**Background**

A large garden-tool manufacturer wants a robotic lawn mower for small private gardens, sold under its own name. We supply it complete, at a price that is renegotiated every year. Owners won't lay a boundary wire, so the manufacturer provides its own navigation kit.

**Goals**

- Mow 500 m² within 10 hours, charging included, with 1 hour of mowing per charge.
- Blades turn at 2,800 rpm; cutting height 30 to 60 mm in 10 mm steps, set by the owner without tools.
- Climb a 30% slope.
- Leave at most 80 mm uncut along a wall on one side.
- At the lowest cut, a fixed root 28 mm high between the wheels must not reach the blades.
- Push steadily on an obstacle with no more than 120 N.
- Stop the blades within 2 s when the stop control is pressed or the mower is lifted or overturned.

**Constraints**

- 60,000 a year. Factory cost aim: 210 euros, without battery and dock.
- At most 640 x 470 x 300 mm and 13 kg with battery.
- IPX6; five seasons in sun and rain; IEC 60335-2-107.
- Battery: existing 18 V, 72 Wh slide pack, 62 x 74 x 116 mm, 0.7 kg, removable without tools.
- Existing dock: 20 V, 3 A. Two sprung contacts, 10 mm wide and 64 mm apart, meet the nose 65 to 80 mm above the ground and can reach 10 mm into it.
- Navigation kit: camera (23 mm square, ears for two screws 32 mm apart), its lens 200 to 260 mm above the ground and looking 10 to 20° down; satellite antenna, 116 mm across, with free sky above 10°; processor module, 30 mm square, 4 W.

## Design

## What the lawn asks of the drive

I size the drive for the full 13 kg. On a 30% slope (16.7°) the weight pulls with 13 × 9.81 × 0.287 = 37 N, and rolling in grass takes about a tenth of the weight, 12 N. At a wheel radius of 102.5 mm that is 49 × 0.1025 = 5.0 N m, or 2.5 N m on each of two driven wheels. A 42 mm planetary gearmotor gives 3 N m rated and 5 N m peak at 36 rpm, which is 0.39 m/s.

With a 180 mm cutting circle and 20 mm of overlap, the mower covers 0.386 × 0.16 × 3,600 = 222 m² an hour. 500 m² takes 2.3 hours of mowing and two recharges of roughly 2 hours each. Turning drains the pack too, and beyond 0.7 hours of it a third recharge is due. That leaves 10 − 3 × 2 − 2.3 = 1.7 hours for turning and docking.

## Where everything stands

| Choice | Taken | Rejected, and why |
|---|---|---|
| Drive | Two front wheels, one caster at the tail | Four driven wheels: two more gearmotors at 0.8 kg bring 11.4 kg to 13.0 kg, before their housings and wheels |
| Cutter height | Motor and disc rise together | Fixed motor, disc sliding on its shaft: the spindle seal would also have to slide, in wet clippings |
| Height setting | Dial turned by hand | Motor, driver and position sensor: they cost money at every price talk, for a rare adjustment |
| Antenna | On the tail | On the camera turret: its housing stands 45 mm high, and 272 + 45 = 317 mm breaks the height limit |
| Lift sensing | In the caster | A floating outer shell: one more large moulding |

The disc sits 52 mm right of centre. Its circle then ends 142 mm from the middle, and the hub cap at 209.5 mm, so a strip of 67.5 mm stays uncut on the right. On the centreline it would be 119.5 mm. The battery stands upright on the left, opposite the cutter, where it takes 62 x 74 mm of the plan.

The turret holds the lens 230 mm up, looking 15° down. Seen from the antenna, the turret rises 40 mm at a distance of about 355 mm, or 6.5°.

## One dry room

Boards, motors and cables share one room between the chassis tub and the top cover. Twelve screws from below close it on a foam seal, and spigots stop the squeeze at 3 to 2 mm. One screw hole locates the cover; the others are 5.8 mm wide, because a long cover grows and shrinks. A membrane vent equalises the pressure. The stop button's well lies outside the room and drains through a slot.

## Wheels on their own bearings

The gearmotor's shaft shouldn't carry knocks, so a turned axle runs in two 6801 bearings, 20 mm apart. Twice the mower's weight on one wheel is 255 N, at 21.5 mm outside the outer bearing. The side pull on a slope, 37 N at the tread, adds 3.8 N m. The outer bearing then carries (255 × 41.5 + 3,800) / 20 = 719 N, against a static rating of about 1 kN.

A 3 mm spring pin joins axle and motor. At 5 N m it sees 5,000 / 4 = 1.25 kN over its two shear planes, and holds 6.3 kN. In the wheel, a sintered steel insert takes the axle's flats and the nut's clamp, so no plastic creeps under the nut.

## Cutting, and riding over roots

A 60 W motor drives the disc directly: 60 W at 2,800 rpm is 0.2 N m, its rated torque. Three blades swing on shoulder screws. They are cranked by 2.6 mm, the height of the screws' heads, so that these hang no lower than the edges. Under flat blades the heads would stand 27.4 mm above the ground at the lowest cut, and strike a root of 28 mm.

Two parallel links, 70 mm long, carry the deck. Each eye has 0.16 mm of play, so the deck can tilt by 0.32 / 37, about 0.5°. A finger on the deck rests on a stair inside a drum under the dial. Each setting is a level land 12° wide, so the deck's weight can't turn the dial. The finger may also rise 8 mm off the stair.

The blade shield reaches 6 mm below the blades, 24 mm above the ground at the lowest cut. Ahead it is a comb whose 36° ramps lift the deck over roots of up to 32 mm. A rubber bellows closes the floor round the moving motor.

## Noticing a hand, a wall or a lift

The wheel drivers are limited to 4 N m, which still covers the climb, so on the level the mower pushes with at most 2 × 4 / 0.1025 = 78 N. At the motors' peak of 5 N m it would be 98 N, and 130 N nose down on the steepest slope, where the weight adds 32 N. The controller feels a collision by motor current, and the bumper needs no switch.

The stop button floats on two springs and holds two magnets, each over its own sensor; pressed at either end, it trips one. The caster's stem drops 6 mm when the tail leaves the ground, and its magnet then releases two switches. The spring behind it gives 6 N. I estimate the tail's load at 25 N on the level, but only 7.5 N when the mower starts backwards, nose down, on the steepest slope.

## Materials and processes at 60,000 a year

| Pieces | Material | Process, and what it asks |
|---|---|---|
| Chassis | PP-GF30 | Moulded; a slide on each side forms the drive's pad |
| Outer covers | ASA, for the sun | Moulded; bosses and ribs drafted |
| Cutter cup, links, shield, disc, rims, caster fork | PA6-GF30, for strength | Moulded; slides for cross bores |
| Drive housings | PBT-GF30, which takes up little water, so bearing seats keep their size | Moulded; a pin from each half |
| Battery well | PC-ABS V0, flame retardant | Moulded |
| Height cam | Acetal, for sliding | Moulded |
| Axles, dial shaft | Stainless 303 | Turned, then milled |
| Pins, caster stem, blade screws | Stainless 304 | Cold headed |
| Blades | Stainless 420 | Stamped and cranked, hardened, ground |
| Disc hub | Aluminium A380 | Die-cast, then tapped |
| Tyres; bellows | TPE; EPDM | Moulded over the rim; pressed round a core |
| Seals and gaskets | EPDM foam | Die-cut |
| Battery and charge contacts | Brass C260 | Stamped, plated |

Motors, bearings, lip seals, O-rings, clamps, vent and standard screws are bought. Both drives use the same housing and axle.

## Cables

The cutter's two cables leave the moving motor in a loop, and slots in a chassis rib grip them. Leads between cover and chassis have plugs, and slack to lift the cover. Charge contacts lie about 5 mm back in the nose, which takes the knocks.

## Putting it together, and getting back in

Caster and drives go into the chassis first, then bumper and main board. Motor, cup and bellows are joined on the bench, where both clamps can be reached, and dropped in with the cam. The filled cover is lowered over the dial's shaft and screwed down, and the knob is pressed on. Tail, skirts, wheels, shield and disc follow. Service runs backwards. Blades change from below with a 3 mm key.

## Check against the brief

| Target | Verdict |
|---|---|
| 500 m² in 10 h | About 6.3 h plus turning and perhaps a third recharge, by estimate; to be tested |
| 1 h per charge | To be tested: drive (9 W) and navigation (6 W) leave 57 of 72 W for the cutter |
| 2,800 rpm | Met at the motor's rated load and 18 V. Not shown as the pack empties: the speed at its lowest voltage has to be worked out |
| 30 to 60 mm, no tools | Met, four settings |
| 30% slope | Torque met, 2.5 of 3 N m. Grip to be tested: it needs a friction of at least 0.5 |
| Strip of 80 mm | 67.5 mm on the right with the hub cap at the wall. Met if the mower steers within 12.5 mm of it, which is to be tested |
| Root of 28 mm | Met ahead. A root longer than the shield's 192 mm keeps the deck lifted. A short stump inside the shield clears the blades and their screws' heads by 2 mm. The deck's tilt takes 145 × 0.32 / 37 = 1.3 mm of this at the back of the blades' circle, 145 mm behind the finger, and leaves 0.7 mm for the tolerances of cam, disc and wheels, to be added up and tested. Beside the comb, in reverse and inside the shield there are no ramps, and the shield's wall stops the mower. So does the caster: to climb the root it needs 25 × 34.3 / 7, about 120 N, more than the drive's 78 N. A long root between shield and caster, or a stump inside the shield, can thus trap the mower: the shield needs ramps behind and inside too, not yet drawn |
| Push of 120 N | Met on the level by the drivers' limit of 4 N m: 78 N. Nose down on the steepest slope it is 2 × 4 / 0.1025 + 32 = 110 N, if the tyres hold. That allows the limit an error of only 0.5 N m, so its scatter must be measured; to be tested |
| Blades stop in 2 s | To be tested; missed for a lift by the nose, the weak spot: only tilt beyond 25° and wheel current show it, as I left out switches at the drive wheels. A hand or foot can then be under turning blades, so each drive must drop on a spring when its wheel is unloaded, and trip a switch. Its seal, its room above the sump's ribs, now 0.5 mm, and its cost against a floating shell's are to be worked out |
| Size, mass | Met: 572 x 419 x 272 mm of 640 x 470 x 300, 11.4 kg of 13 |
| IPX6, five seasons, IEC 60335-2-107 | To be tested |
| Battery, dock, camera, antenna, processor | Fit met: battery well 64 x 76 mm at its floor, charge contacts 64 mm apart and 64.5 to 83.8 mm up, camera screws 32 mm apart, 116.5 mm of room for the antenna. The processor's 4 W go through a heat sink into the closed room: its temperature is to be tested |
| 210 euros | Not costed, and the sprung drives will add to it; served by the hand dial, the single caster with its lift sensor, the switchless bumper and the shared drive parts |

The caster's spring has only 1.5 N in hand in its worst case, so a false stop there is possible. Before release the tail must be weighed on that slope, and the spring softened as far as it still pushes the stem out upside down.

Open points, not yet in the model that follows:

- Lift switches at the drive wheels: they hold up its release.
- Ramps behind and inside the blade shield, so that no root traps the mower.

design.py (build123d, millimetres) builds the pieces and their assembly, and ends with product, the parts list, where each made piece names the folder of its shop programs. Its other words: bodies: what moves as one, the first standing still; joins: how the copies of a body hold; joints: a tree, each at 0 in the pose drawn; stops: copies that meet at the end of a range; loops: pins that close a linkage; couples: gears, screws, belts and cables; followers: pushed along until they touch; rolls: how it runs on the floor; springs: their two ends; cables: drawn only; order: each copy with the way it comes from, and how far; show: about six seconds of the product at work; along: threaded on before the wire is fixed; slings: cloth or cord fast to two bodies; yearly: how many are made in a year; spec: the ratings, loads, sizes and flows of such a product; turn: leaves its place by turning; drives: what moves each axis. Part 1 of 4:

FILE: design.py
"""Robotic lawn mower: x forward, y to the left, z up; the drive axle stands over the origin."""

import math
from functools import cache

from build123d import *


SHELL = 3.5  # large covers
WALL = 3  # inner mouldings
THIN = 2.5  # small covers
HEAVY = 4  # chassis and wheels
GAP = 0.5  # between neighbouring covers
BIG, SMALL = 4.2, 3.5  # the two thread-forming screws
BIG_PILOT, SMALL_PILOT = 3.4, 2.8
BIG_CLEAR, SMALL_CLEAR = 4.8, 4.1
BIG_BOSS, SMALL_BOSS = 9, 7.5

# Top cover. Corners are (x, y, radius), on the right side from tail to nose.
HULL = [(-341, -66, 18), (-206, -164, 50), (100, -164, 18), (116, -90, 80)]
HULL_LEAN = 4
RIM_Z, APRON_Z, EDGE_Z, REAR_Z, DECK_Z = 163, 136, 197, 200, 225
APRON_X = (-172, -141)  # where the side wall steps down
EDGE_BEVEL = 14
NOSE_X, NOSE_SLOPE = 20, 11.5
DECK = [(-200, -147, 0), (15, -147, 6), (56, -90, 20), (74, -36, 20)]
DECK_REAR, DECK_FRONT, DECK_CORNER = -148, 14, 12
DECK_REAR_SLOPE, DECK_FRONT_SLOPE = 49, 25
BAY = [(-215, 25, 0), (-97, 25, 20), (-53, 37, 5), (-53, 160, 0), (-215, 160, 0)]
POD = (-201, -107, -134, 6, 24)  # x from, x to, y from, y to, corner radius
TRAY_Z, POD_Z = 222, 227
PANEL = (-186, -118, -77, -2, 14)
DISPLAY = (-157, -131, -65, -14, 5)
KEY_X, KEY_Y, KEY_PITCH, KEY = -171, -40, 13.5, 11
STOP_AT, STOP_LENGTH, STOP_WIDTH, STOP_Z = (-150, -100), 76, 38, 236
STOP_TRAVEL, STOP_FLOOR, STOP_POSTS, STOP_SENSORS = 4, 215.1, 10, 26
MAGNET = (6, 5)
DRAIN_Y, DRAIN_Z = -106, (210, 219)
DISPLAY_HOLE, KEY_HOLE = (-156, -132, -65.5, -13.5, 1.5), (-178, -164, -66.5, -13.5, 3)  # under the bezel
LID_Z = POD_Z - THIN - 0.2  # top of the window's flange and of the keypad's mat
DIAL_AT, DIAL_D, RING_D, RING_Z = (-67, -52), 58, 70, 223
GRIP_LENGTH, GRIP_WIDTH, GRIP_Z = 55, 13, 242
REAR_PANEL = [(-360, -150, 0), (-249, -150, 0), (-249, -60, 14), (-222, -36, 20), (-222, 36, 20), (-276, 84, 14), (-276, 150, 0), (-360, 150, 0)]
REAR_PANEL_Z = 195.5
RAIN_AT, RAIN_LENGTH, RAIN_WIDTH, RAIN_Z = (-244, 113), 50, 20, 197
ELECTRODES = [(-231, 114), (-246, 114)]

# Antenna
PUCK_AT, PUCK_R, PUCK_RIM, PUCK_EDGE, PUCK_TOP = (-278, 0), 71, 219, 239, 245
PUCK_FOOT_R, PUCK_CROWN_R = 57, 55
PUCK_SPIGOT_R, PUCK_SCREW_R, MODULE_SCREW_R, MODULE_Z = 46, 35, 50, 216
PUCK_SCREWS = 6  # close inside the O-ring, so that it is squeezed all round

# Turret, seen from the side: (x, z, radius)
TURRET = [(-40, 209, 0), (-40, 180, 0), (105, 180, 0), (108, 209, 0), (125, 218, 0), (131, 241, 0), (127, 263, 12), (76, 273, 14)]
TURRET_HALF, TURRET_LEAN, TURRET_EDGE = 38, 3, 5
TURRET_RECESS, TURRET_SUNK = (-7, 69, -30, 30, 5), 3
TURRET_FLANGE, TURRET_FOOT, PRY_Y = (-19, 90, -71, 71, 8), 196.5, 45
TURRET_SCREWS = [(x, y) for x in (22, 48) for y in (-19, 19)]
TURRET_CABLE = (43, 0)
PEDESTAL = (0, 68, -29, 29, 8)
CAMERA_HOLES, CAMERA_DEPTH, CAMERA_BACK, GLASS_D = [(0, -16), (0, 16)], 21, 9, 18

# Fender: its top across the mower (y, z), and its plan
FENDER_TOP = [(36, 195), (90, 207), (166, 231), (215, 223.5)]
FENDER_PLAN = [(-125, -148.5, 1), (-125, -151, 1), (-101, -165, 3), (-75, -205, 2), (57, -205, 10), (86, -166, 30), (106, -90, 60), (112, -36, 60)]
FENDER_BROW = [(49, 206, 225), (53, 166, 231), (92, 90, 207), (104, 36, 195)]
FENDER_TAIL = [(-97, 148, 226), (-101, 166, 231), (-125, 149, 220)]
FENDER_RIB = 7  # its depth under the top
FENDER_SCREWS = [(x, s * y) for x, y in ((50, 128), (80, 98)) for s in (-1, 1)]
WING_SCREWS, WING_PAD, WING_BORE = [(-41, -152), (-41, 152)], 200.5, 7.5  # reached from below, outside the dry room

# Hatch and battery
HATCH = (-207, -83, 34, 139, 17)
HATCH_FOOT, HATCH_Z = 205.5, 236
HATCH_Y = (HATCH[2] + HATCH[3]) / 2
HINGE_X, HINGE_Z, HINGE_PIN, HINGE_NOTCH = -65, 221, 4, 28
BUTTON_PIN, PIN_GRIP = 2, 0.08
BUTTON_X, BUTTON_Z, BUTTON_LENGTH, BUTTON_WIDTH, BUTTON_THICK = -183, 237.3, 20, 30, 4.4
GROOVES = [[(-186, 31), (-165, 14), (-130, 14)], [(-186, -31), (-165, -14), (-130, -14)], [(-104, 32), (-119, 15), (-119, -15), (-104, -32)]]
CATCH_Z, BUTTON_FLOOR, BUTTON_SPRING_X = 213, 227, -177
WELL = (-162, -96, HATCH_Y - 39, HATCH_Y + 39, 8)
WELL_FLOOR, WELL_FLANGE, WELL_TOP = 113, REAR_Z + 1.6, 210
FOAM_THICK, FOAM_FITTED = 4, 2.8  # the hatch's seal
WELL_FOAM = 2.5  # under the well's flange; about 100 N squeeze it by a third
WELL_SCREWS = [(x, HATCH_Y + s * y) for x, y in ((-177, 30), (-75, 36)) for s in (-1, 1)]
BATTERY = (62, 74, 116)  # 18 V slide pack
BLADE_CONTACTS = [(-112, HATCH_Y + y) for y in (-18, 0, 18)]  # plus, thermistor, minus

# Skirts, tail and bumper
SKIRT = [(43, -369, 132, 200, 30, 45), (102, -363, 129, 194, 28, 42), (131, -335, 94, 163, 20, 36), (141, -323, 64, 134, 12, 30)]  # z, rear x, corner y, side y, two radii
SKIRT_ANGLE, SKIRT_FOOT = 31, SKIRT[0][0]
SKIRT_END = [(-97, 30), (-97.5, 53), (-109, 79), (-110, 102), (-119, 131), (-122, 145)]
SEAM_Y, SPUR_AT = 68, (-367.3, -102)
POCKETS = [[(-345, -131, 6), (-258, -183.5, 6), (-239, -163, 6), (-328, -109, 6)], [(-232, -188, 6), (-153, -188, 5), (-160, -170, 5), (-219, -170, 6)]]
POCKET_DEPTH, POCKET_BEVEL = 3, 1.5
SKIRT_RIBS = [(-268, -110, 236), (-218, -141, 250), (-152, -146, 270)]  # where each leaves the inner wall, and its way
TAB_WIDTH, TAB_TAIL, TAB_RIB, LOW_TAB_RIB = 20, 9, 12, 5  # the tabs under the floor, and their ribs; the low ones clear the blade shield
HOOK_X, HOOK_Z, HOOK = -134, (130, 140.5), (4.7, 10.2)  # a hook of the chassis holds the top of each skirt: its tip and throat, and its finger from the wall
TAIL = (-387, -320, -44, 44, 11)
TAIL_TOP, TAIL_SLOPE = (-378, 124), 19
TAIL_SCOOP, TAIL_BLEND = (-371, -300, -33, 33, 5), 3
BUMPER = [(97, -150, 6), (120, -182, 5), (144, -182, 5), (146, -120, 40), (185, -55, 40)]  # all but its corner
BUMPER_FOOT, BUMPER_TIP, BUMPER_TOP = 63, 74, 112

# Chassis
NECK = [(-333, -62, 14), (-203, -149, 40), (-60, -130, 100), (96, -130, 20)]
FLOOR_Z, SUMP_Z, SEAL_Z = 100, 66, 167
SUMP = [(-42, -160, 0), (120, -160, 0), (120, 160, 0), (-140, 160, 0), (-140, 54, 10), (-29, 54, 10), (-29, -102, 10), (-42, -115, 10)]  # set forward where the shield's comb rises
FLOOR_RIBS_ACROSS = [(-234, -140, 140), (-177, -1, 150), (-100, -1, 42)]  # x, y from, y to
FLOOR_RIBS_ALONG = [(0, -286, -41), (-108, -235, -41), (62, -335, -176)]  # y, x from, x to
WALL_RIBS = [((x, s * y), -s * a) for x, y, a in ((-298, 84, 56), (-254, 114, 56), (-198, 145, 90), (-84, 133, 90), (-54, 130, 90), (52, 130, 90)) for s in (-1, 1)]  # place and way
SEAL_THICK, SEAL_FITTED, SEAL_LINE = 3, 2, 9.5  # closed-cell EPDM sponge: soft, so that tub and cover don't bow between the screws
TOWERS = [(x, s * y) for x, y in ((-323.5, 38), (-266, 95.5)) for s in (-1, 1)]
HOUSING_SCREWS = TOWERS + [(x, s * y) for x, y in ((-150, 151), (-58, 151), (45, 151), (103, 60)) for s in (-1, 1)]
HOUSING_CLEAR, HOUSING_DATUM = 5.8, (-58, -151)  # the hole beside the dial locates the cover; the others let it shrink and grow by 0.7
SKIRT_SCREWS = [(-290, -73), (-236, -109), (-176, -129)]
TAIL_SCREWS = [(-311, -27.5), (-311, 27.5)]
BUMPER_SCREWS, BUMPER_TAB = [(80, y) for y in (-90, 0, 90)], 44
CABLE_COMB, COMB_Z, CUTTER_CABLES = (-54, -104), 150, ((5, 4, "cutter"), (3, -4, "cutter halls"))  # diameter, offset and plug
CHARGE_SCREWS, CHARGE_FRONT = [(78, -32), (78, 32)], 166
CHARGE_RECESS = (7, 20)  # the contacts lie this far back in the nose, which takes the knocks
VENT_AT, USB_AT = (-222, 40), (-205, 82)
CONTACT = 1.2  # brass strip
RING_SEAT, WASHER = (8.3, 1.15), 0.5  # for a 5 x 1.5 O-ring round a screw; a nylon washer under a head
RUBBER_WASHER, M4_WASHER = 1.5, 0.8  # steel with bonded EPDM, as squeezed; ISO 7089

# Wheels and their drives
WHEEL_D, WHEEL_WIDTH, WHEEL_Y = 205, 34, 186
AXLE_Z = WHEEL_D / 2
TREAD_R, RIM_R, DRUM_R, LUGS = 92, 84, 87, 26
SPOKE_ANGLE, SPOKE_DEPTH, CAP_D = 39, 10, 38
CAP_LUG, CAP_LUGS = (15.2, 14), (30, 150, 270)  # radius and height, and angles
COVER_SEAT, COVER_SCREW_R = -9, 60  # the inner cover
PAD_Y, MOTOR_Y, DRIVE_FLANGE, DRIVE_SCREWS = 140, 130, 66, 54
GEARMOTOR_D, GEARMOTOR_LENGTH, GEARMOTOR_PCD, GEARMOTOR_BOSS, MOTOR_SEAT = 42, 108, 35, (25, 2.5), 4.5
BEARING_Y, CIRCLIP_Y, LIP_SEAL_Y, HUB_Y, NUT_Y = (142, 162), 167, 170, 182, 194
AXLE_D, AXLE_FLATS, AXLE_END, CROSS_PIN_Y = 12, 9, 206, 137.5
AXLE_NECK = NUT_Y - 0.5  # it ends inside the wheel's steel insert, so that the nut clamps this
INSERT_HEXAGON, INSERT_FLANGE = 16, (19, 2)
WHEEL_WASHER = 2  # it spans the thread's run-out

# Cutter, set to 50 mm
CUTTER_AT, CUT_Z, CUT_D = (-144, -52), 50, 180
BLADE_LENGTH, BLADE_WIDTH, BLADE_THICK, BLADE_EYE, BLADE_R = 35, 18, 0.8, 8, 62.5
BLADE_CRANK, BLADE_BEND, BLADE_GROUND = 2.6, (7, 1), 11  # the eye lies higher by the screw's head; where the crank starts, and its inner radius; where the edges start
DISC_D, DISC_Z, HUB_Z, HUB_TOP, HUB_SCREW_R, HUB_BOSS = 146, 53.8, 58, 70, 15, 7
HUB_SPIGOT = (12, 2.5)
BLADE_INSERT = (5.6, 8)  # the hole for an M4 heat-set insert, 6.3 over its knurl
SHIELD_R, SHIELD_FOOT, SHIELD_EDGE, SHIELD_Z, SHIELD_SEAT = 96, CUT_Z - 6, 66, 72, 70
SHIELD_SCREWS = (28.2, (0, 110, 250))  # radius and angles: it fits one way only
COMB_TEETH, COMB_PITCH, COMB_REACH, COMB_RAMP = 12, 14, 20, 36  # grass comes in between the teeth; a root meets their ramps and lifts the deck
OUTLETS, OUTLET_WIDTH, OUTLET_PITCH = 5, 11, 13.5  # for the clippings; the pitch in degrees
CUP_R, CUP_Z, CUP_TOP, CUP_FLANGE_R = 33, 78, 156, 44
CUP_RIM, CUP_BACK, CUP_RIM_SLOPE, CUP_BLEND = CUP_TOP + 10, CUP_TOP + 20, 20, 1.2  # the rim rises behind, where two deep ribs lead a knock on the shield into the cheeks
CUTTER_MOTOR_D, CUTTER_MOTOR_LENGTH, CUTTER_MOTOR_PCD = 56, 66, 40
COLLAR_R, COLLAR_FLANGE, COLLAR_TOP, CUFF_TOP = 38, FLOOR_Z + HEAVY + THIN, 114, CUP_TOP - 2
COLLAR_SCREW_R, COLLAR_GROOVE = 56, (85.1, 2.7)  # for an 82 x 2 O-ring
BELLOWS_WALL, LOWER_CLAMP, UPPER_CLAMP = 1, 2 * COLLAR_R + 7.6, 2 * CUP_R + 1.5
LINK_Y, LINK_X, LINK_LENGTH, LINK_Z = -44, -202, 70, (133, 170)
LINK_WIDTH, CHEEK_WIDTH, PIN_D = 44, 36, 6
CHEEK_HOLE, LINK_EYE = PIN_D - 0.08, PIN_D + 0.12  # the pins are tight in the cheeks, so that only the links' eyes have play
BRACKET_Z, BRACKET_GUSSET = 113, (28, 126)  # reach and top of the gussets that lead from the cheeks past the front screws
BRACKET_SCREWS = [(x, LINK_Y + y) for x, y in ((-250, -10), (-250, 10), (-288, 0))]
CAM_R, CAM_Z, CAM_TOP, CAM_LEAN, CAM_STEP = 23.5, 123, 192, 3, 40
FINGER_Z, FINGER_TOP, FLOAT = 155, 163, 8  # the deck may rise this far over a bump
CUT_STEP, CAM_LAND = 10, 12  # at each setting the ramp is level for so many degrees: the deck's weight and its falls can't turn it
KEEPER_R, KEEPER_ANGLE, KEEPER_D, KEEPER_TOP = 14, 270, 7, CAM_Z + WALL + 0.2  # a boss in a slot of the cam: it ends the dial's range, and its washer holds the cam down
KEEPER_GUSSET = (15, CAM_Z - 1)  # reach and top, on both sides of that boss: they take the hand's torque at the ends of the range
DETENT_R, DETENT_BALL, DETENT_TOWER, DIAL_SHAFT_D = 19, 6, 10, 8
DIAL_RANGE, DIAL_SHAFT_Z, CAM_HUB, DIAL_BOSS_Z = (-2 * CAM_STEP, CAM_STEP), (FLOOR_Z + HEAVY, 238), 150, 208
DIAL_FUNNEL = (10.4, 3)  # under the cover; it finds the shaft as the housing closes
DIAL_KNURL_D, DIAL_RAMP = 7.5, 0.4  # the knob's end is turned down before it is knurled, so that the cover and its O-ring pass over the crests
DETENT_ANGLE = 90  # where the ball stands, seen from the dial's axis

# Caster
CASTER_X, CASTER_TRAIL, CASTER_D, CASTER_WIDTH, CASTER_DROP = -298, 24, 70, 30, 6
CASTER_BEARINGS, STEM_D, STEM_PLAY = (108, 133), 8, 0.1  # the greased stem slides in both bearings
TOWER_MOUTH, TOWER_TOP, FORK_TOP, CASTER_SEAL = 95, CASTER_BEARINGS[1] + 7, 94, 24
STEM_TOP, LIFT_BOARD_Z, STEM_WASHER = TOWER_TOP + 10, TOWER_TOP + 19, 1.6
CAP_SCREWS, LIFT_HOLES = [(0, -21), (0, 21)], [(-20, 0), (20, 0)]

# Boards: place, length along x and y, and screw holes
BOARD = 1.6
MAIN_AT, MAIN_SIZE = (57, 0, 86), (64, 226)
MAIN_HOLES = [(x, y) for x in (-27, 27) for y in (-108, 108)] + [(-27, 0)]
VISION_AT, VISION_SIZE = (-7, 34, 203), (78, 136)
VISION_HOLES = [(x, y) for x in (-32, 32) for y in (-40, 40)]
PANEL_AT, PANEL_SIZE = (-152, -55, 209), (66, 114)
STOP_GUIDES = [(STOP_AT[0] + s * STOP_POSTS, STOP_AT[1]) for s in (-1, 1)]
STOP_MAGNETS = [(STOP_AT[0] + s * STOP_SENSORS, STOP_AT[1]) for s in (-1, 1)]
PANEL_HOLES = [(x - PANEL_AT[0], y - PANEL_AT[1]) for x, y in STOP_GUIDES] + [(-20, 51), (20, 51)]
LIFT_SIZE = (50, 28)
PROCESSOR, HEAT_SINK, SINK_SPACER = (30, 30, 3), (78, 96, 25), 4
SINK_BASE, SINK_FINS, SINK_HOLE = 6, 8, 4.2
MAIN_PLUGS = {"battery": (0, 104), "charge": (26, 94), "left motor": (-25, 34), "right motor": (-25, -34), "cutter": (0, -104), "cutter halls": (26, -58), "vision": (26, 24), "panel": (26, 4), "lift": (26, -16)}
VISION_PLUGS = {"camera": (25, 60), "antenna": (-25, 60), "usb": (-18, -60), "main": (18, -60)}
PANEL_PLUGS = {"main": (27, 20), "rain": (-3, 50)}
LIFT_PLUG, PLUG_HIGH = (0, 9), 7


# Drafted bodies. An outline is a list of corners (x, y, radius), anticlockwise.
def tan(degrees):
    return math.tan(math.radians(degrees))


def polar(r, degrees, about=(0, 0)):
    return about[0] + r * math.cos(math.radians(degrees)), about[1] + r * math.sin(math.radians(degrees))


def both(right):
    """A symmetric outline from its right half."""
    return right + [(x, -y, r) for x, y, r in reversed(right)]


def oblong(x0, x1, y0, y1, r=0):
    return [(x0, y0, r), (x1, y0, r), (x1, y1, r), (x0, y1, r)]


def centred(length, width, r=0, at=(0, 0)):
    return oblong(at[0] - length / 2, at[0] + length / 2, at[1] - width / 2, at[1] + width / 2, r)


def turns(corners):
    """Each corner with its radius, and the directions in which the outline comes and goes."""
    points = [Vector(c[0], c[1]) for c in corners]
    for k, c in enumerate(corners):
        yield points[k], c[2] if len(c) > 2 else 0, (points[k] - points[k - 1]).normalized(), (points[(k + 1) % len(points)] - points[k]).normalized()


def inset(corners, by):
    moved = []
    for p, r, come, go in turns(corners):
        q = p + Vector(-come.Y - go.Y, come.X + go.X) * (by / (1 + come.dot(go)))
        moved.append((q.X, q.Y, max(r - math.copysign(1, come.cross(go).Z) * by, 0.3) if r else 0))
    return moved


def rim_edges(corners, z):
    arcs = []
    for p, r, come, go in turns(corners):
        p, half = p + Vector(0, 0, z), math.acos(max(-1, min(1, come.dot(go)))) / 2
        arcs.append((p - come * r * math.tan(half), p + (go - come).normalized() * r * (1 / math.cos(half) - 1), p + go * r * math.tan(half)) if r else (p,))
    edges = []
    for arc, following in zip(arcs, arcs[1:] + arcs[:1]):
        if len(arc) == 3:
            edges.append(Edge.make_three_point_arc(*arc))
        edges.append(Edge.make_line(arc[-1], following[0]))
    return edges


def outline(corners, z=0):
    return Wire(rim_edges(corners, z))


def flank(low, high):
    """The face between two edges of a drafted body: a plane or a cone where it can be."""
    a, b, c, d = low @ 0, low @ 1, high @ 1, high @ 0
    if low.geom_type == GeomType.LINE and (b - a).normalized().cross((c - d).normalized()).length < 1e-7:
        return Face(Wire.make_polygon([a, b, c, d]))
    if low.geom_type == GeomType.CIRCLE and math.dist(tuple(low.arc_center)[:2], tuple(high.arc_center)[:2]) < 1e-7:
        return Face.revolve(Edge.make_line(a, d), math.degrees(low.length / low.radius), Axis(low.arc_center, (a - low.arc_center).cross(low % 0)))
    return Face.make_surface_from_curves(low, high)


def stack(*levels):
    """A body with straight flanks through (outline, z) levels."""
    rings = [rim_edges(corners, z) for corners, z in levels]
    flanks = [flank(*pair) for low, high in zip(rings, rings[1:]) for pair in zip(low, high)]
    return Solid(Shell([Face(Wire(rings[0])), *flanks, Face(Wire(rings[-1]))]))


def block(corners, z0, z1, draft=1):
    """It has this outline at z0, and narrows toward z1."""
    return stack((corners, z0), (inset(corners, tan(draft) * abs(z1 - z0)), z1))


def turned(*profile):
    """A body of revolution about z from corners (r, z, radius)."""
    return Solid.revolve(Plane.XZ * Face(outline(profile)), 360, Axis.Z)


def peg(d, z0, z1, draft=0.6):
    """A round boss or hole of diameter d at z0 that narrows toward z1."""
    return turned((0, z0), (d / 2, z0), (d / 2 - tan(draft) * abs(z1 - z0), z1), (0, z1))


def tube(d, bore, z0, z1, draft=0.6):
    """A boss whose free end, at z0, has this diameter and bore."""
    grow = tan(draft) * abs(z1 - z0)
    return turned((bore / 2, z0), (d / 2, z0), (d / 2 + grow, z1), (bore / 2 - grow, z1))


def band(corners, width, z0, z1, draft=0.6):
    """A rib along an outline, of this width at its free edge z0."""
    return block(inset(corners, -width / 2), z0, z1, -draft) - block(inset(corners, width / 2), z0, z1, draft)


def across(profile, y0, y1):
    """A side view (x, z, radius) drawn out along y."""
    return Solid.extrude(Plane.XZ.offset(-y0) * Face(outline(profile)), (0, y1 - y0, 0))


def cross_pin(d, x, z, y0, y1):
    return Solid.make_cylinder(d / 2, y1 - y0, Plane((x, y0, z), z_dir=(0, 1, 0)))


def slope(x, z, degrees, depth=0):
    """The plane through (x, z) that falls toward the front, lowered by depth."""
    return Plane((x, 0, z), x_dir=(0, 1, 0), z_dir=(tan(degrees), 0, 1)).offset(-depth)


def facet(a, b, c, depth=0):
    """The upward plane through three points, lowered by depth."""
    normal = (Vector(b) - Vector(a)).cross(Vector(c) - Vector(a))
    return Plane(a, z_dir=normal if normal.Z > 0 else -normal).offset(-depth)


def under(body, *planes):
    for plane in planes:
        body = body.split(plane, Keep.BOTTOM)
    return body


def over(body, plane):
    return body.split(plane, Keep.TOP)


def paired(plane):
    """A plane and its mirror image on the other side of the mower."""
    o, n = plane.origin, plane.z_dir
    return plane, Plane((o.X, -o.Y, o.Z), z_dir=(n.X, -n.Y, n.Z))


def top_edges(body):
    return body.faces().sort_by(Axis.Z)[-1].edges()


# The skin. Each body is the outside at depth 0, and the room inside it at the depth of the wall.
def hull_at(z, depth=0):
    return inset(both(HULL), depth + (z - RIM_Z) * tan(HULL_LEAN))


@cache
def hull_body(depth):
    foot, edge = APRON_Z - 5 - depth, EDGE_Z - 0.8 * depth
    body = stack((hull_at(foot, depth), foot), (hull_at(edge, depth), edge), (hull_at(EDGE_Z, EDGE_BEVEL + 0.2 * depth), REAR_Z - depth))
    return under(body, slope(NOSE_X, REAR_Z, NOSE_SLOPE, depth))


def deck_profile(depth):
    """All that lies over the deck and its front facet, seen from the side."""
    x, z = DECK_FRONT - depth * tan(DECK_FRONT_SLOPE / 2), DECK_Z - depth
    return [(-60, z, 0), (x, z, 8), (x + 100, z - 100 * tan(DECK_FRONT_SLOPE), 0), (x + 100, 300, 0), (-60, 300, 0)]


@cache
def cover_body(depth):
    side, run = DECK[0][1], 25 / tan(DECK_REAR_SLOPE)
    corner = facet((DECK_REAR, side + DECK_CORNER, DECK_Z), (DECK_REAR + DECK_CORNER, side, DECK_Z), (DECK_REAR - run, side + DECK_CORNER, DECK_Z - 25), depth)
    well = centred(STOP_LENGTH + 6, STOP_WIDTH + 6, STOP_WIDTH / 2, STOP_AT)
    with BuildPart() as deck:
        add(under(block(inset(both(DECK), depth), DECK_Z - depth, 175, -1), slope(DECK_REAR, DECK_Z, -DECK_REAR_SLOPE, depth), *paired(corner)))
        add(across(deck_profile(depth), -200, 200) & block(oblong(0, 150, -190, 190), 170, 290), mode=Mode.SUBTRACT)
        seat = across(deck_profile(depth + THIN), -100, 100) & block(inset(oblong(*TURRET_FLANGE), -GAP - depth), 180, 240, -0.6)
        add(seat, mode=Mode.SUBTRACT)
        with Locations((TURRET_FLANGE[0], -PRY_Y), (TURRET_FLANGE[0], PRY_Y)):
            add(block(inset(centred(8, 8), -depth), DECK_Z - THIN - depth, 240, -1), mode=Mode.SUBTRACT)
        add(block(inset(oblong(*PEDESTAL), depth), DECK_Z - THIN - depth, 180, -1))
        add(block(inset(BAY, -depth), REAR_Z - depth, 240, -2), mode=Mode.SUBTRACT)
        add(block(inset(oblong(*POD), -1.5 - depth), TRAY_Z - depth, 240, -2), mode=Mode.SUBTRACT)
        with Locations(DIAL_AT):
            add(peg(RING_D + GAP + 2 * depth, RING_Z - depth, 240, -1), mode=Mode.SUBTRACT)
    with BuildPart() as body:
        add(hull_body(depth))
        add(deck.part)
        add(block(inset(oblong(*POD), depth), TRAY_Z - depth, 185, -2))
        add(block(inset(well, -depth), STOP_FLOOR - 0.8 * depth, 240, -1), mode=Mode.SUBTRACT)
        add(block(inset(oblong(POD[0] + WALL, POD[0] + 11.5, DRAIN_Y - 2, DRAIN_Y + 2), -depth), DRAIN_Z[0] - depth, 240, -1), mode=Mode.SUBTRACT)
        add(block(inset(REAR_PANEL, -GAP - depth), REAR_PANEL_Z - depth, 210, -1), mode=Mode.SUBTRACT)
        add(block(inset(rain_outline(), -GAP - 0.6 * depth), RAIN_Z - depth, 210, -1), mode=Mode.SUBTRACT)
    return body.part


def rain_outline():
    return centred(RAIN_LENGTH, RAIN_WIDTH, RAIN_WIDTH / 2 - 1, RAIN_AT)


def apron_profile(lift=0):
    """All that lies under the cover's lower edge, seen from the side."""
    return [(-420, 90), (200, 90), (200, APRON_Z + lift), (APRON_X[1], APRON_Z + lift), (APRON_X[0], RIM_Z + lift), (-420, RIM_Z + lift)]


@cache
def fender_roof(depth):
    """All that lies under the fender's top, its brow and its drooping tips."""
    section = [(-y, z - depth) for y, z in reversed(FENDER_TOP)] + [(y, z - depth) for y, z in FENDER_TOP]
    section = [(-260, section[0][1] - 7), *section[1:-1], (260, section[-1][1] - 7), (260, 120), (-260, 120)]
    a, b, c, d = FENDER_BROW
    foot = (b[0] + 29, b[1], b[2] - 14)
    with BuildPart() as roof:
        add(Solid.extrude(Plane.YZ.offset(-170) * Face(outline(section)), (330, 0, 0)))
        for side, outer, inner, tip in zip((1, -1), paired(facet(a, b, foot, depth)), paired(facet(b, c, foot, depth)), paired(facet(*FENDER_TAIL, depth))):
            add(over(over(block(oblong(0, 170, *sorted((0, side * 270))), 110, 260, 0), outer), inner), mode=Mode.SUBTRACT)
            add(over(block(oblong(-180, -60, *sorted((side * 140, side * 270))), 110, 260, 0), tip), mode=Mode.SUBTRACT)
        split(bisect_by=slope(d[0], d[2], 35, depth), keep=Keep.BOTTOM)
    return roof.part


@cache
def fender_plan(depth):
    inner = inset(both(DECK), -1.5)[1:4]
    right = FENDER_PLAN + [(x, -y, r) for x, y, r in reversed(FENDER_PLAN)] + [(x, -y, r) for x, y, r in inner] + inner[::-1]
    return block(inset(right, depth - 0.3), 180, 240, 0.6)


def turret_sides(depth):
    return block(oblong(-80, 170, depth - TURRET_HALF - 2, TURRET_HALF + 2 - depth), 175, 285, TURRET_LEAN)


@cache
def turret_body(depth):
    with BuildPart() as body:
        add(across(inset(TURRET, depth), -50, 50) & turret_sides(depth))
        roof = [e for e in body.edges() if abs(e.center().Y) > 20 and e.center().Z > 232 and max(v.Z for v in e.vertices()) > 250]
        fillet(roof, TURRET_EDGE - depth)
        back = facet((TURRET[0][0], 0, TURRET[0][1]), (TURRET[0][0], 1, TURRET[0][1]), (TURRET[-1][0], 0, TURRET[-1][1]), TURRET_SUNK + depth)
        x0, x1, y0, y1, r = TURRET_RECESS
        add(over(block(inset(oblong(x0, x1, y0 - 4 * depth, y1 + 4 * depth, r), -depth), 280, 200, 1), back), mode=Mode.SUBTRACT)
    return body.part


def skirt_corners(level):
    _, rear, corner, side, r0, r1 = level
    return [(rear, -corner, r0), (rear + (side - corner) / tan(SKIRT_ANGLE), -side, r1), (-60, -side, 0)]


@cache
def skirt_ring(depth):
    """The ring round the tail, of which both skirts and the tail cover are parts."""
    drop, shift = (1, 0.45, 0.95, 1), (1, 0.97, 0.4, 0.3)
    return stack(*[(inset(both(skirt_corners(level)), depth * s), level[0] - depth * d) for level, d, s in zip(SKIRT, drop, shift)])


@cache
def skirt_body(depth):
    crease, shoulder = ([(x, y, level[0]) for x, y, _ in skirt_corners(level)] for level in SKIRT[1:3])
    with BuildPart() as body:
        add(skirt_ring(depth))
        for k, pocket in enumerate(POCKETS):
            floor = facet(crease[k], crease[k + 1], shoulder[k], POCKET_DEPTH + depth)
            add(over(block(inset(pocket, -0.8 * depth), 140, 85, 2), floor), mode=Mode.SUBTRACT)
        if not depth:
            chamfer([edge for face in body.faces() for wire in face.inner_wires() for edge in wire.edges()], POCKET_BEVEL)
    return body.part


def neck_at(z, depth=0):
    return inset(both(NECK), depth + (RIM_Z - z) * tan(1))


def neck_body(depth, z0, z1):
    return stack((neck_at(z0, depth), z0), (neck_at(z1, depth), z1))


@cache
def tail_body(depth):
    x, z = TAIL_TOP
    top = oblong(x - 1, TAIL[1], TAIL[2] + 3, TAIL[3] - 3, TAIL[4])
    with BuildPart() as body:
        add(under(stack((inset(oblong(*TAIL), depth), SKIRT_FOOT - depth), (inset(top, 0.6 * depth + 0.5), 150)), slope(x, z, -TAIL_SLOPE, depth)))
        if depth < 1:
            fillet(body.faces().sort_by(Axis.Z)[-1].edges(), 2)
        add(skirt_ring(depth))
        if not depth:
            fillet(body.edges(Select.NEW).filter_by_position(Axis.Z, SKIRT_FOOT + 1, SKIRT[2][0] - 1), TAIL_BLEND)
        add(block(inset(oblong(*TAIL_SCOOP), -0.5 * depth), z + 2 - depth, 160, -8), mode=Mode.SUBTRACT)
    return body.part


@cache
def bumper_body(depth):
    x, y, _ = BUMPER[2]
    wing = facet((0, y, BUMPER_TIP), (1, y, BUMPER_TIP), (0, y + 130, BUMPER_TOP), depth)
    with BuildPart() as body:
        add(under(block(inset(both(BUMPER), depth), BUMPER_FOOT - depth, BUMPER_TOP - depth, 2), *paired(wing), slope(x, BUMPER_TOP, 30, depth)))
        with Locations(*[(BUMPER[-1][0], y) for _, y in CHARGE_SCREWS]):
            add(block(inset(centred(2 * CHARGE_RECESS[0], CHARGE_RECESS[1], 2), -depth), BUMPER_FOOT - 5, BUMPER_TOP + 1, -1), mode=Mode.SUBTRACT)
        with Locations(*HOUSING_SCREWS[-2:]):  # lanes for the driver
            add(block(inset(oblong(-20, 5.5, -5.5, 5.5, 5), -depth), BUMPER_FOOT - 5, BUMPER_TOP + 1, -1), mode=Mode.SUBTRACT)
    return body.part


@cache
def hatch_body(depth):
    plan = oblong(*HATCH)
    wings = [(-100, 205 - depth), (HINGE_X + 8 - depth, 205 - depth), (HINGE_X + 7 - depth, HINGE_Z + 7 - depth, 5), (-100, HATCH_Z - depth)]
    with BuildPart() as body:
        add(stack((inset(plan, depth), HATCH_FOOT - depth), (inset(plan, 1 + depth), HATCH_Z - 4 - 0.6 * depth), (inset(plan, 8 + 0.3 * depth), HATCH_Z - depth)))
        for y0, y1 in ((HATCH[2] + 4, HATCH_Y - HINGE_NOTCH / 2), (HATCH_Y + HINGE_NOTCH / 2, HATCH[3] - 4)):
            add(across(wings, 0, 160) & block(oblong(-96, -40, y0 + depth, y1 - depth), HATCH_FOOT - depth, 240))
        add(block(inset(centred(BUTTON_LENGTH + 2, BUTTON_WIDTH + 1, 6, (BUTTON_X, HATCH_Y)), -depth), BUTTON_FLOOR - depth, 240, -1), mode=Mode.SUBTRACT)
    return body.part


@cache
def chassis_body(depth):
    with BuildPart() as body:
        add(neck_body(depth, FLOOR_Z + depth, SEAL_Z + depth))
        add(neck_body(depth, SUMP_Z + depth, FLOOR_Z + depth) & block(inset(SUMP, depth), FLOOR_Z + 10, SUMP_Z - 5))
    return body.part


# Housing
def at_board(board_at, holes):
    return [(board_at[0] + x, board_at[1] + y) for x, y in holes]


def puck_screws():
    return [polar(PUCK_SCREW_R, 360 * k / PUCK_SCREWS, PUCK_AT) for k in range(PUCK_SCREWS)]


def nose_z(x):
    return REAR_Z - (x - NOSE_X) * tan(NOSE_SLOPE)


def fender_seat(x):
    """The height of the flat pad on the cover's nose under a fender screw."""
    return round(nose_z(x)) + 2


def make_top_cover():
    seal_face = SEAL_Z + SEAL_FITTED
    with BuildPart() as inside:
        add(band(hull_at(RIM_Z, SEAL_LINE), 2, seal_face, 205))
        with Locations(*HOUSING_SCREWS):
            add(tube(10.5, BIG_PILOT, seal_face, 205, 0.5))
        for x, y in WING_SCREWS:
            with Locations((x, y)):
                add(peg(WING_BORE + 3.2, seal_face, 205, -0.5))
                add(block(centred(3, 8, 0, (0, math.copysign(7, y))), seal_face, 205, -0.5))
        with Locations(*at_board(VISION_AT, VISION_HOLES)):
            add(tube(SMALL_BOSS, SMALL_PILOT, VISION_AT[2], 226))
        with Locations(*at_board(PANEL_AT, PANEL_HOLES)):
            add(tube(SMALL_BOSS, SMALL_PILOT, PANEL_AT[2] + BOARD, 224))
        with Locations(DIAL_AT):
            add(peg(15, RING_Z, DIAL_BOSS_Z))
        with Locations(*WELL_SCREWS):
            add(peg(SMALL_BOSS + 0.3, REAR_Z, REAR_Z - 12))
        add(cover_body(SHELL / 2), mode=Mode.INTERSECT)
    with BuildPart() as cover:
        add(cover_body(0))
        add(cover_body(SHELL), mode=Mode.SUBTRACT)
        add(across(apron_profile(), -200, 200), mode=Mode.SUBTRACT)
        add(inside.part)
        for place in at_board(VISION_AT, VISION_HOLES):  # these bosses are cored into the wall
            add(Pos(*place) * peg(SMALL_PILOT, VISION_AT[2], 226) & cover_body(SHELL / 2), mode=Mode.SUBTRACT)
        with Locations(*STOP_GUIDES):
            add(peg(7.2, STOP_FLOOR - 1, STOP_FLOOR + 7, 0.5))
        with Locations(*at_board(PANEL_AT, PANEL_HOLES)):
            add(peg(SMALL_PILOT, PANEL_AT[2] + BOARD, PANEL_AT[2] + 10.7), mode=Mode.SUBTRACT)
        with Locations(*WING_SCREWS):
            add(peg(11.5, EDGE_Z - 0.5, WING_PAD, 2))
            add(peg(WING_BORE, seal_face, WING_PAD - SHELL, 0.5), mode=Mode.SUBTRACT)
            add(peg(SMALL_CLEAR, WING_PAD - SHELL, WING_PAD + 1, 1), mode=Mode.SUBTRACT)
        for x, y in FENDER_SCREWS:
            with Locations((x, y)):
                add(peg(12, nose_z(x) - 1.5, fender_seat(x), 2))
                add(peg(8.6, nose_z(x) - 6, fender_seat(x) - SHELL, 1), mode=Mode.SUBTRACT)
                add(peg(SMALL_CLEAR, fender_seat(x) - SHELL, fender_seat(x) + 1, 1), mode=Mode.SUBTRACT)
        with Locations(DIAL_AT):  # shaft bore and the O-ring's seat
            add(peg(DIAL_SHAFT_D + 0.35, RING_Z, DIAL_BOSS_Z - 1, 0.5), mode=Mode.SUBTRACT)
            add(peg(11.2, RING_Z - 2.5, RING_Z + 1, 0), mode=Mode.SUBTRACT)
            add(peg(DIAL_FUNNEL[0], DIAL_BOSS_Z, DIAL_BOSS_Z + DIAL_FUNNEL[1] + 1, 21), mode=Mode.SUBTRACT)
        with Locations(*WELL_SCREWS):
            add(peg(SMALL_PILOT, REAR_Z, REAR_Z - 10), mode=Mode.SUBTRACT)
        add(block(inset(oblong(*WELL), -WALL - 0.5), REAR_Z + 0.5, REAR_Z - SHELL - 0.5, 3), mode=Mode.SUBTRACT)
        for hole in (DISPLAY_HOLE, KEY_HOLE):
            add(block(oblong(*hole), TRAY_Z + 0.5, TRAY_Z - SHELL - 0.5, 3), mode=Mode.SUBTRACT)
        for places, d, top in ((TURRET_SCREWS, SMALL_CLEAR, DECK_Z - THIN), ([TURRET_CABLE], 14, DECK_Z - THIN), (puck_screws(), SMALL_CLEAR, REAR_PANEL_Z), ([PUCK_AT], 14, REAR_PANEL_Z), (ELECTRODES, 5, RAIN_Z)):
            with Locations(*places):
                add(peg(d, top + 0.3, top - SHELL - 0.3, 2), mode=Mode.SUBTRACT)
        add(drain(), mode=Mode.SUBTRACT)
    return cover.part


def drain():
    """The slot that lets rain out of the stop cap's well."""
    side = Plane.YZ.offset(POD[0] + SHELL + 0.5)
    return side * block(oblong(DRAIN_Y - 1.5, DRAIN_Y + 1.5, DRAIN_Z[0] + 0.2, DRAIN_Z[1], 1.2), 0, -6, -1)


def drive_screws():
    return [(s * DRIVE_SCREWS / 2, t * DRIVE_SCREWS / 2) for s in (-1, 1) for t in (-1, 1)]


def axle_plane(side, y=0):
    """Its z runs outward along the axle; side is 1 on the left and -1 on the right."""
    return Plane((0, side * y, AXLE_Z), x_dir=(1, 0, 0), z_dir=(0, side, 0))


def seal_eyes(more=0):
    return [(place, (18 if place in TOWERS else 15) + more) for place in HOUSING_SCREWS] + [(place, 14 + more) for place in WING_SCREWS]


def floor_bosses():
    """Blind bosses for the screws that come from below, with the underside of the floor there."""
    return [((x, s * y), FLOOR_Z) for x, y in SKIRT_SCREWS for s in (-1, 1)] + [(p, FLOOR_Z) for p in TAIL_SCREWS] + [(p, SUMP_Z) for p in BUMPER_SCREWS]


def hook_place(side):
    """On the neck's wall; its x points outward."""
    (x0, y0, _), (x1, y1, _) = neck_at(HOOK_Z[1])[1:3]
    rise = (y1 - y0) / (x1 - x0)
    return Pos(HOOK_X, -side * (y0 + rise * (HOOK_X - x0))) * Rot(0, 0, side * (90 - math.degrees(math.atan(rise))))


def collar_screws():
    return [polar(COLLAR_SCREW_R, 45 + 90 * k) for k in range(4)]


def make_chassis():
    floor, sump, wall_y = FLOOR_Z + HEAVY, SUMP_Z + HEAVY, -NECK[-1][1] - 3
    detent = polar(DETENT_R, DETENT_ANGLE, DIAL_AT)
    with BuildPart() as pad:  # takes a drive housing; z runs along the axle
        add(tube(58, 50.4, PAD_Y, wall_y, 1))
        with Locations(*drive_screws()):
            add(peg(BIG_BOSS + 0.4, wall_y, PAD_Y, 1))
        with PolarLocations(31.5, 4, 45):
            add(block(centred(8, 2.6), wall_y, PAD_Y - 1))
    with BuildPart() as lip:  # keeps the main seal in its place
        add(band(hull_at(RIM_Z, SEAL_LINE - 3.7), 1.4, SEAL_Z + 1.5, SEAL_Z - 1, 2))
        for place, d in seal_eyes(1):
            with Locations(place):
                add(peg(d, SEAL_Z - 2, SEAL_Z + 2, -2), mode=Mode.SUBTRACT)
    with BuildPart() as ribs:
        for x, y0, y1 in FLOOR_RIBS_ACROSS:
            add(block(oblong(x - 1.3, x + 1.3, y0, y1), floor - 1, floor + 8))
        for y, x0, x1 in FLOOR_RIBS_ALONG:
            add(block(oblong(x0, x1, y - 1.3, y + 1.3), floor - 1, floor + 7.5))
        for y in (-95, -50, 50, 95):  # in the sump, under the motors and the main board
            add(block(oblong(-42, 96, y - 1.3, y + 1.3), sump - 1, sump + 11))
        for place, inward in WALL_RIBS:
            add(Pos(*place) * Rot(0, 0, inward) * block(oblong(-10, 36 if place == (CABLE_COMB[0], NECK[-1][1]) else 15, -1.7, 1.7), SUMP_Z, RIM_Z - 3, 0.5))
        for d, aside, _ in CUTTER_CABLES:  # slots in the long rib grip the cutter's cables
            add(block(centred(6, d, 0, (CABLE_COMB[0], CABLE_COMB[1] - aside)), COMB_Z - d / 2 - 1, RIM_Z, -0.5), mode=Mode.SUBTRACT)
        add(chassis_body(HEAVY / 2), mode=Mode.INTERSECT)
    with BuildPart() as tub:
        add(chassis_body(0))
        add(block(hull_at(RIM_Z, 4.5), SEAL_Z, RIM_Z, 3))
        for side in (-1, 1):
            for x in (-110, -80, 66):  # gussets under the flange
                rib = Plane.YZ * Face(outline([(side * 128, 138), (side * 154, RIM_Z + 1), (side * 128, RIM_Z + 1)]))
                add(Solid.extrude(Pos(x - 2, 0, 0) * rib, (4, 0, 0)) & block(oblong(x - 1.3, x + 1.3, -170, 170), RIM_Z + 2, 135, 0.6))
            add(axle_plane(side) * pad.part)
            (tip, throat), (near, far) = HOOK_Z, HOOK
            hook = [(-2, throat), (near, throat), (near + 0.15, tip + 1.5), (near + 1, tip), (far, tip), (far + 0.6, RIM_Z + 1), (-2, RIM_Z + 1)]
            add(hook_place(side) * (across(hook, -3, 3) & block(oblong(-5, 15, -1.8, 1.8), RIM_Z + 2, tip - 1, 0.6)))
        add(chassis_body(HEAVY), mode=Mode.SUBTRACT)
        add(lip.part)
        with Locations(*TOWERS):
            add(peg(15, SEAL_Z, FLOOR_Z + 1, -0.6))
            add(peg(9.4, RIM_Z, FLOOR_Z - 1, -0.6), mode=Mode.SUBTRACT)
        for place in HOUSING_SCREWS:  # spigots: hard stops for the seal
            with Locations(place):
                add(peg(8, SEAL_Z - 1, SEAL_Z + SEAL_FITTED, 1))
                add(peg(BIG_CLEAR if place == HOUSING_DATUM else HOUSING_CLEAR, SEAL_Z + 3, RIM_Z - 0.5, 1), mode=Mode.SUBTRACT)
        with Locations(*WING_SCREWS):
            add(peg(WING_BORE, RIM_Z - 0.5, SEAL_Z + 0.5, -1), mode=Mode.SUBTRACT)
        add(ribs.part)
        for place, z in floor_bosses():
            with Locations(place):
                add(peg(BIG_BOSS + 0.3, z + 1, z + 16))
                add(peg(BIG_PILOT, z, z + 14, 0.5), mode=Mode.SUBTRACT)
        with Locations(*CHARGE_SCREWS):
            add(peg(12, SUMP_Z + 1, BUMPER_FOOT, 2))
            add(peg(4.4, sump + 0.5, BUMPER_FOOT - 0.5, 0.6), mode=Mode.SUBTRACT)
            add(peg(RING_SEAT[0], BUMPER_FOOT, BUMPER_FOOT + RING_SEAT[1], 2), mode=Mode.SUBTRACT)
        with Locations(*at_board(MAIN_AT, MAIN_HOLES)):
            add(tube(SMALL_BOSS, SMALL_PILOT, MAIN_AT[2], sump))
        with Locations(*BRACKET_SCREWS):
            add(peg(SMALL_BOSS, BRACKET_Z, floor - 1, -0.6))
            add(peg(SMALL_PILOT, BRACKET_Z, BRACKET_Z - 10.8), mode=Mode.SUBTRACT)
        with Locations(*at_board((CASTER_X, 0), CAP_SCREWS)):
            add(peg(SMALL_BOSS, TOWER_TOP, floor - 1, -0.5))
            add(peg(SMALL_PILOT, TOWER_TOP, TOWER_TOP - 22, 0.5), mode=Mode.SUBTRACT)
            add(peg(4, FLOOR_Z, TOWER_TOP - 25, 1), mode=Mode.SUBTRACT)
        with Locations((CASTER_X, 0)):  # seats for a lip seal and two 608 bearings
            (low, high), mouth, seal = CASTER_BEARINGS, TOWER_MOUTH, CASTER_SEAL / 2
            add(turned((0, mouth), (15.3, mouth), (15.4, FLOOR_Z + 1), (14.3, TOWER_TOP), (0, TOWER_TOP)))
            add(turned((0, mouth), (seal + 0.3, mouth), (seal, mouth + 0.6), (seal - 0.07, mouth + 7), (11.15, mouth + 7), (11.05, low), (10.96, low + 0.4), (10.96, low + 7), (9.8, low + 7), (10, high), (10.96, high), (10.96, TOWER_TOP - 0.4), (11.4, TOWER_TOP), (0, TOWER_TOP)), mode=Mode.SUBTRACT)
        with Locations(CUTTER_AT):
            r, seat = COLLAR_GROOVE[0] / 2, floor - COLLAR_GROOVE[1]
            add(turned((0, FLOOR_Z), (COLLAR_R + WALL + 0.15, FLOOR_Z), (COLLAR_R + WALL + 0.2, seat), (r, seat), (r, floor - 0.4), (r + 0.4, floor), (0, floor)), mode=Mode.SUBTRACT)
            with Locations(*collar_screws()):
                add(peg(SMALL_BOSS + 0.3, FLOOR_Z + 1, FLOOR_Z - 5, 1))
                add(peg(SMALL_PILOT, floor, floor - 7.6), mode=Mode.SUBTRACT)
        with Locations(DIAL_AT):
            add(tube(14, DIAL_SHAFT_D + 0.45, CAM_Z, floor, 0.5))
        with Locations(polar(KEEPER_R, KEEPER_ANGLE, DIAL_AT)):
            add(tube(KEEPER_D, SMALL_PILOT, KEEPER_TOP, floor, 0.5))
            reach, top = KEEPER_GUSSET
            gusset = across([(2.4, floor - 1), (reach, floor - 1), (KEEPER_D, top), (2.4, top)], -3, 3) & block(oblong(0, 2 * reach, -1.5, 1.5), floor - 1, CAM_Z, 0.5)
            with PolarLocations(0, 2, KEEPER_ANGLE + 90):
                add(gusset)
        with Locations(detent):
            add(tube(DETENT_TOWER, DETENT_BALL + 0.4, CAM_Z - 0.3, floor, 0.5))
        for place, d in ((VENT_AT, 12.2), (USB_AT, 16.2)):
            with Locations(place):
                add(peg(d, FLOOR_Z - 0.5, floor + 0.5, -1), mode=Mode.SUBTRACT)
        for side in (-1, 1):
            with Locations(axle_plane(side)):
                add(peg(50.4, PAD_Y, wall_y - 4, 1), mode=Mode.SUBTRACT)
            with Locations(*[axle_plane(side) * Pos(x, y) for x, y in drive_screws()]):
                add(peg(BIG_PILOT, PAD_Y, PAD_Y - 12.7, 0.5), mode=Mode.SUBTRACT)
    return tub.part


def make_main_seal():
    with BuildPart() as seal:
        with BuildSketch():
            add(Face(outline(hull_at(RIM_Z, SEAL_LINE - 2.5)), [outline(hull_at(RIM_Z, SEAL_LINE + 2.5))]))
            for place, d in seal_eyes():
                with Locations(place):
                    Circle(d / 2)
            with Locations(*HOUSING_SCREWS):
                Circle(4.1, mode=Mode.SUBTRACT)
            with Locations(*WING_SCREWS):
                Circle(WING_BORE / 2, mode=Mode.SUBTRACT)
        extrude(amount=SEAL_THICK)
    return seal.part


def hang_on_chassis(body, tabs):
    """The shell of a skirt or the tail, with an inner wall along the chassis and tabs that reach under its floor. Two ribs run from under each tab to the outer wall."""
    foot = FLOOR_Z - WALL
    with BuildPart() as shell:
        add(body(0))
        add(body(SHELL), mode=Mode.SUBTRACT)
        add(neck_body(-SHELL - GAP, foot, 150) & body(SHELL / 2))
        add(neck_body(-GAP, foot - 1, 151), mode=Mode.SUBTRACT)
        for place, outward, deep in tabs:
            at, half = Pos(*place) * Rot(0, 0, outward), TAB_WIDTH / 2
            add(at * block(oblong(-TAB_TAIL, 30, -half, half, 1.5), foot, FLOOR_Z, 3) & neck_body(-SHELL, foot - 1, 151))
            rib = across([(1 - TAB_TAIL, foot + 1), (-2, foot - deep), (30, foot - deep), (90, SKIRT_FOOT + 8), (90, 150), (1 - TAB_TAIL, 150)], -3, 3) & block(oblong(-20, 100, -0.7, 0.7), SKIRT_FOOT - 1, 151, -0.5)
            for y in (2.5 - half, half - 2.5):
                add((at * Pos(0, y) * rib & body(SHELL / 2)) - neck_body(-SHELL / 2, foot + 0.5, 152))
            with Locations(place):
                add(peg(BIG_CLEAR, foot - 0.5, FLOOR_Z + 0.5, -1), mode=Mode.SUBTRACT)
    return shell.part

@cache
def make_skirt():
    with BuildPart() as skirt:
        add(hang_on_chassis(skirt_body, zip(SKIRT_SCREWS, (236, 236, 270), (TAB_RIB, TAB_RIB, LOW_TAB_RIB))))
        for x, y, outward in SKIRT_RIBS:
            rib = across([(-12, FLOOR_Z), (4, FLOOR_Z), (70, SKIRT_FOOT + 6), (70, 150), (-12, 150)], -3, 3) & block(oblong(-20, 80, -0.7, 0.7), SKIRT_FOOT - 1, 151, -0.5)
            add((Pos(x, y) * Rot(0, 0, outward) * rib & skirt_body(SHELL / 2)) - neck_body(-SHELL / 2, 90, 152))
        add(hook_place(-1) * block(oblong(HOOK[0] - 0.2, HOOK[1] + 0.5, -2, 2), HOOK_Z[0] - 1, 146, -1), mode=Mode.SUBTRACT)
        add(across(SKIRT_END + [(0, 145), (0, 30)], -220, 220), mode=Mode.SUBTRACT)
        add(block(oblong(-420, 0, -SEAM_Y - GAP / 2 + 0.5, 260), 30, 155, -0.6), mode=Mode.SUBTRACT)
        add(block(centred(2.2, 8, 0.8, SPUR_AT), SKIRT_FOOT + 1, SKIRT_FOOT - 4, 2))
    return skirt.part


def make_left_skirt():
    with BuildPart() as skirt:
        add(make_skirt())
        mirror(about=Plane.XZ, mode=Mode.REPLACE)
    return skirt.part


def make_tail_cover():
    with BuildPart() as tail:
        add(hang_on_chassis(tail_body, [(place, 180, TAB_RIB) for place in TAIL_SCREWS]))
        add(block(oblong(-420, -280, GAP / 2 + 0.5 - SEAM_Y, SEAM_Y - GAP / 2 - 0.5), 30, 155, -0.6), mode=Mode.INTERSECT)
    return tail.part


def make_bumper():
    with BuildPart() as inside:
        with Locations(*[(CHARGE_FRONT, y) for _, y in CHARGE_SCREWS]):
            add(tube(BIG_BOSS, BIG_PILOT + 0.1, BUMPER_FOOT, BUMPER_TOP, 0.5))
        for y in (-125, -90, -44, 0, 44, 90, 125):
            add(block(oblong(90, 190, y - 0.8, y + 0.8), BUMPER_FOOT + 8, BUMPER_TOP + 2, -0.5))
        add(bumper_body(SHELL / 2), mode=Mode.INTERSECT)
    with BuildPart() as bumper:
        add(bumper_body(0))
        add(bumper_body(SHELL), mode=Mode.SUBTRACT)
        add(inside.part)
        with Locations(*BUMPER_SCREWS):
            add(block(oblong(-8, BUMPER[0][0] - BUMPER_SCREWS[0][0] + 2, -BUMPER_TAB / 2, BUMPER_TAB / 2, 1.5), BUMPER_FOOT, SUMP_Z, 3))
            for y in (-14, 14):  # buttresses, which meet the chassis in a knock
                add(block(oblong(15.1, 20, y - 1.2, y + 1.2), SUMP_Z - 0.5, 92, 0.5))
            add(peg(BIG_CLEAR, BUMPER_FOOT - 0.5, SUMP_Z + 0.5, -1), mode=Mode.SUBTRACT)
    return bumper.part


def make_fender():
    with BuildPart() as inside:
        add(band(inset(both(FENDER_PLAN[3:]), 9), 1.4, 180, 235, 0.5) & fender_plan(2))
        add(fender_roof(FENDER_RIB), mode=Mode.SUBTRACT)
        for x, y in FENDER_SCREWS:
            with Locations((x, y)):
                add(tube(SMALL_BOSS, SMALL_PILOT, fender_seat(x), 235, 0.5))
        for x, y in WING_SCREWS:
            gusset = across([(2.4, WING_PAD), (5.5, WING_PAD), (16, 213), (44, 220.5), (44, 235), (2.4, 235)], -3, 3) & block(oblong(0, 50, -0.7, 0.7), WING_PAD, 236, -0.5)
            with Locations(Pos(x, y) * Rot(0, 0, math.copysign(90, y))):
                add(tube(2 * SMALL, SMALL_PILOT, WING_PAD, 235, 0.5))
                add(gusset)
        add(fender_roof(WALL / 2), mode=Mode.INTERSECT)
    with BuildPart() as fender:
        add(fender_plan(0) & fender_roof(0))
        add(fender_roof(WALL), mode=Mode.SUBTRACT)
        add(inside.part)
    return fender.part


def turret_seat():
    """The side view of what lies under the turret's lower edge."""
    a, b, _, _, _ = deck_profile(THIN)
    return [(-70, 150), (170, 150), (170, TURRET_FOOT), (b[0] + (b[1] - TURRET_FOOT) / tan(DECK_FRONT_SLOPE), TURRET_FOOT), b, (-70, a[1])]


def chin_opening():
    return turret_sides(THIN) & block(oblong(95, 150, -50, 50), 185, TURRET[5][1], 0)


def make_turret():
    with BuildPart() as flange:
        add(block(oblong(*TURRET_FLANGE), DECK_Z + 1, 180, -0.6) & block(both(DECK), DECK_Z + 1, 175, -1))
        add(across(deck_profile(0), -100, 100), mode=Mode.SUBTRACT)
    with BuildPart() as bosses:
        with Locations(*TURRET_SCREWS):
            add(tube(SMALL_BOSS, SMALL_PILOT, DECK_Z - THIN, 275, 0.5))
        add(turret_body(THIN / 2), mode=Mode.INTERSECT)
    with BuildPart() as turret:
        add(turret_body(0))
        add(flange.part)
        add(turret_body(THIN), mode=Mode.SUBTRACT)
        add(across(turret_seat(), -100, 100), mode=Mode.SUBTRACT)
        add(chin_opening(), mode=Mode.SUBTRACT)
        add(bosses.part)
        add(block(oblong(TURRET_RECESS[0] + 0.5, TURRET_RECESS[0] + 2, -24, 24), 230, DECK_Z - 1.2, 2), mode=Mode.SUBTRACT)
    return turret.part


def camera_plane():
    """The middle of the face that the camera looks through; its z looks ahead and a little down."""
    (x0, z0, _), (x1, z1, _) = TURRET[4:6]
    return Plane(((x0 + x1) / 2, 0, (z0 + z1) / 2), x_dir=(x1 - x0, 0, z1 - z0), z_dir=(z1 - z0, 0, x0 - x1))


def make_turret_chin():
    brow = TURRET[5][1]
    with BuildPart() as plate:
        add(across(TURRET, -50, 50) & turret_sides(THIN + 0.05))
        add(across(inset(TURRET, WALL), -60, 60), mode=Mode.SUBTRACT)
        add(across([(100, TURRET_FOOT + 2.2), (140, TURRET_FOOT - 10), (140, brow - 0.05), (100, brow - 0.05)], -60, 60), mode=Mode.INTERSECT)
    with BuildPart() as chin:
        add(camera_plane().to_local_coords(plate.part))
        with Locations(*CAMERA_HOLES):
            add(tube(SMALL_BOSS, SMALL_PILOT, -CAMERA_DEPTH, -WALL))
        add(peg(GLASS_D + 0.2, -1.1, 1, -2), mode=Mode.SUBTRACT)
        add(peg(GLASS_D - 3, -1, -WALL - 0.5, 2), mode=Mode.SUBTRACT)
    return chin.part


def make_rear_panel():
    with BuildPart() as panel:
        add(hull_body(0) & block(REAR_PANEL, REAR_PANEL_Z, 210))
        add(block(hull_at(EDGE_Z, 12), REAR_PANEL_Z - 1, REAR_Z - THIN, 3) & block(inset(REAR_PANEL, THIN), REAR_PANEL_Z - 1, 210, 3), mode=Mode.SUBTRACT)
        with Locations(PUCK_AT):
            add(peg(2 * PUCK_SPIGOT_R + 6, REAR_Z - 1, REAR_PANEL_Z, 3))
            add(peg(2 * PUCK_SPIGOT_R + 0.6, REAR_PANEL_Z - 0.5, REAR_Z + 0.5, -3), mode=Mode.SUBTRACT)
    return panel.part


def make_antenna_base():
    foot, r = REAR_PANEL_Z, PUCK_SPIGOT_R
    with BuildPart() as base:
        add(turned((6.9, foot), (r - 0.3, foot), (r, REAR_Z), (PUCK_FOOT_R, REAR_Z), (PUCK_FOOT_R + 4, PUCK_RIM - THIN), (PUCK_R - 1.02, PUCK_RIM - THIN + 1), (PUCK_R - 1, PUCK_RIM),
                   (PUCK_R - THIN - 0.15, PUCK_RIM), (PUCK_R - THIN - 0.25, PUCK_RIM + 3), (PUCK_R - 2 * THIN, PUCK_RIM + 3), (PUCK_R - 2 * THIN - 0.1, PUCK_RIM), (PUCK_FOOT_R + 2, PUCK_RIM),
                   (PUCK_FOOT_R - 2, REAR_Z + THIN), (r - THIN, REAR_Z + THIN), (r - THIN - 0.2, foot + WALL), (7, foot + WALL)))
        add(turned((39.9, foot - 1), (42.9, foot - 1), (42.8, foot + 1.5), (40, foot + 1.5)), mode=Mode.SUBTRACT)  # for the O-ring
        with PolarLocations(PUCK_SCREW_R, PUCK_SCREWS):
            add(peg(SMALL_BOSS + 0.3, foot + 1, foot + 13))
            add(peg(SMALL_PILOT, foot, foot + 11), mode=Mode.SUBTRACT)
        with PolarLocations(MODULE_SCREW_R, 3, 60):
            add(tube(SMALL_BOSS, SMALL_PILOT, MODULE_Z, REAR_Z + THIN))
    return base.part
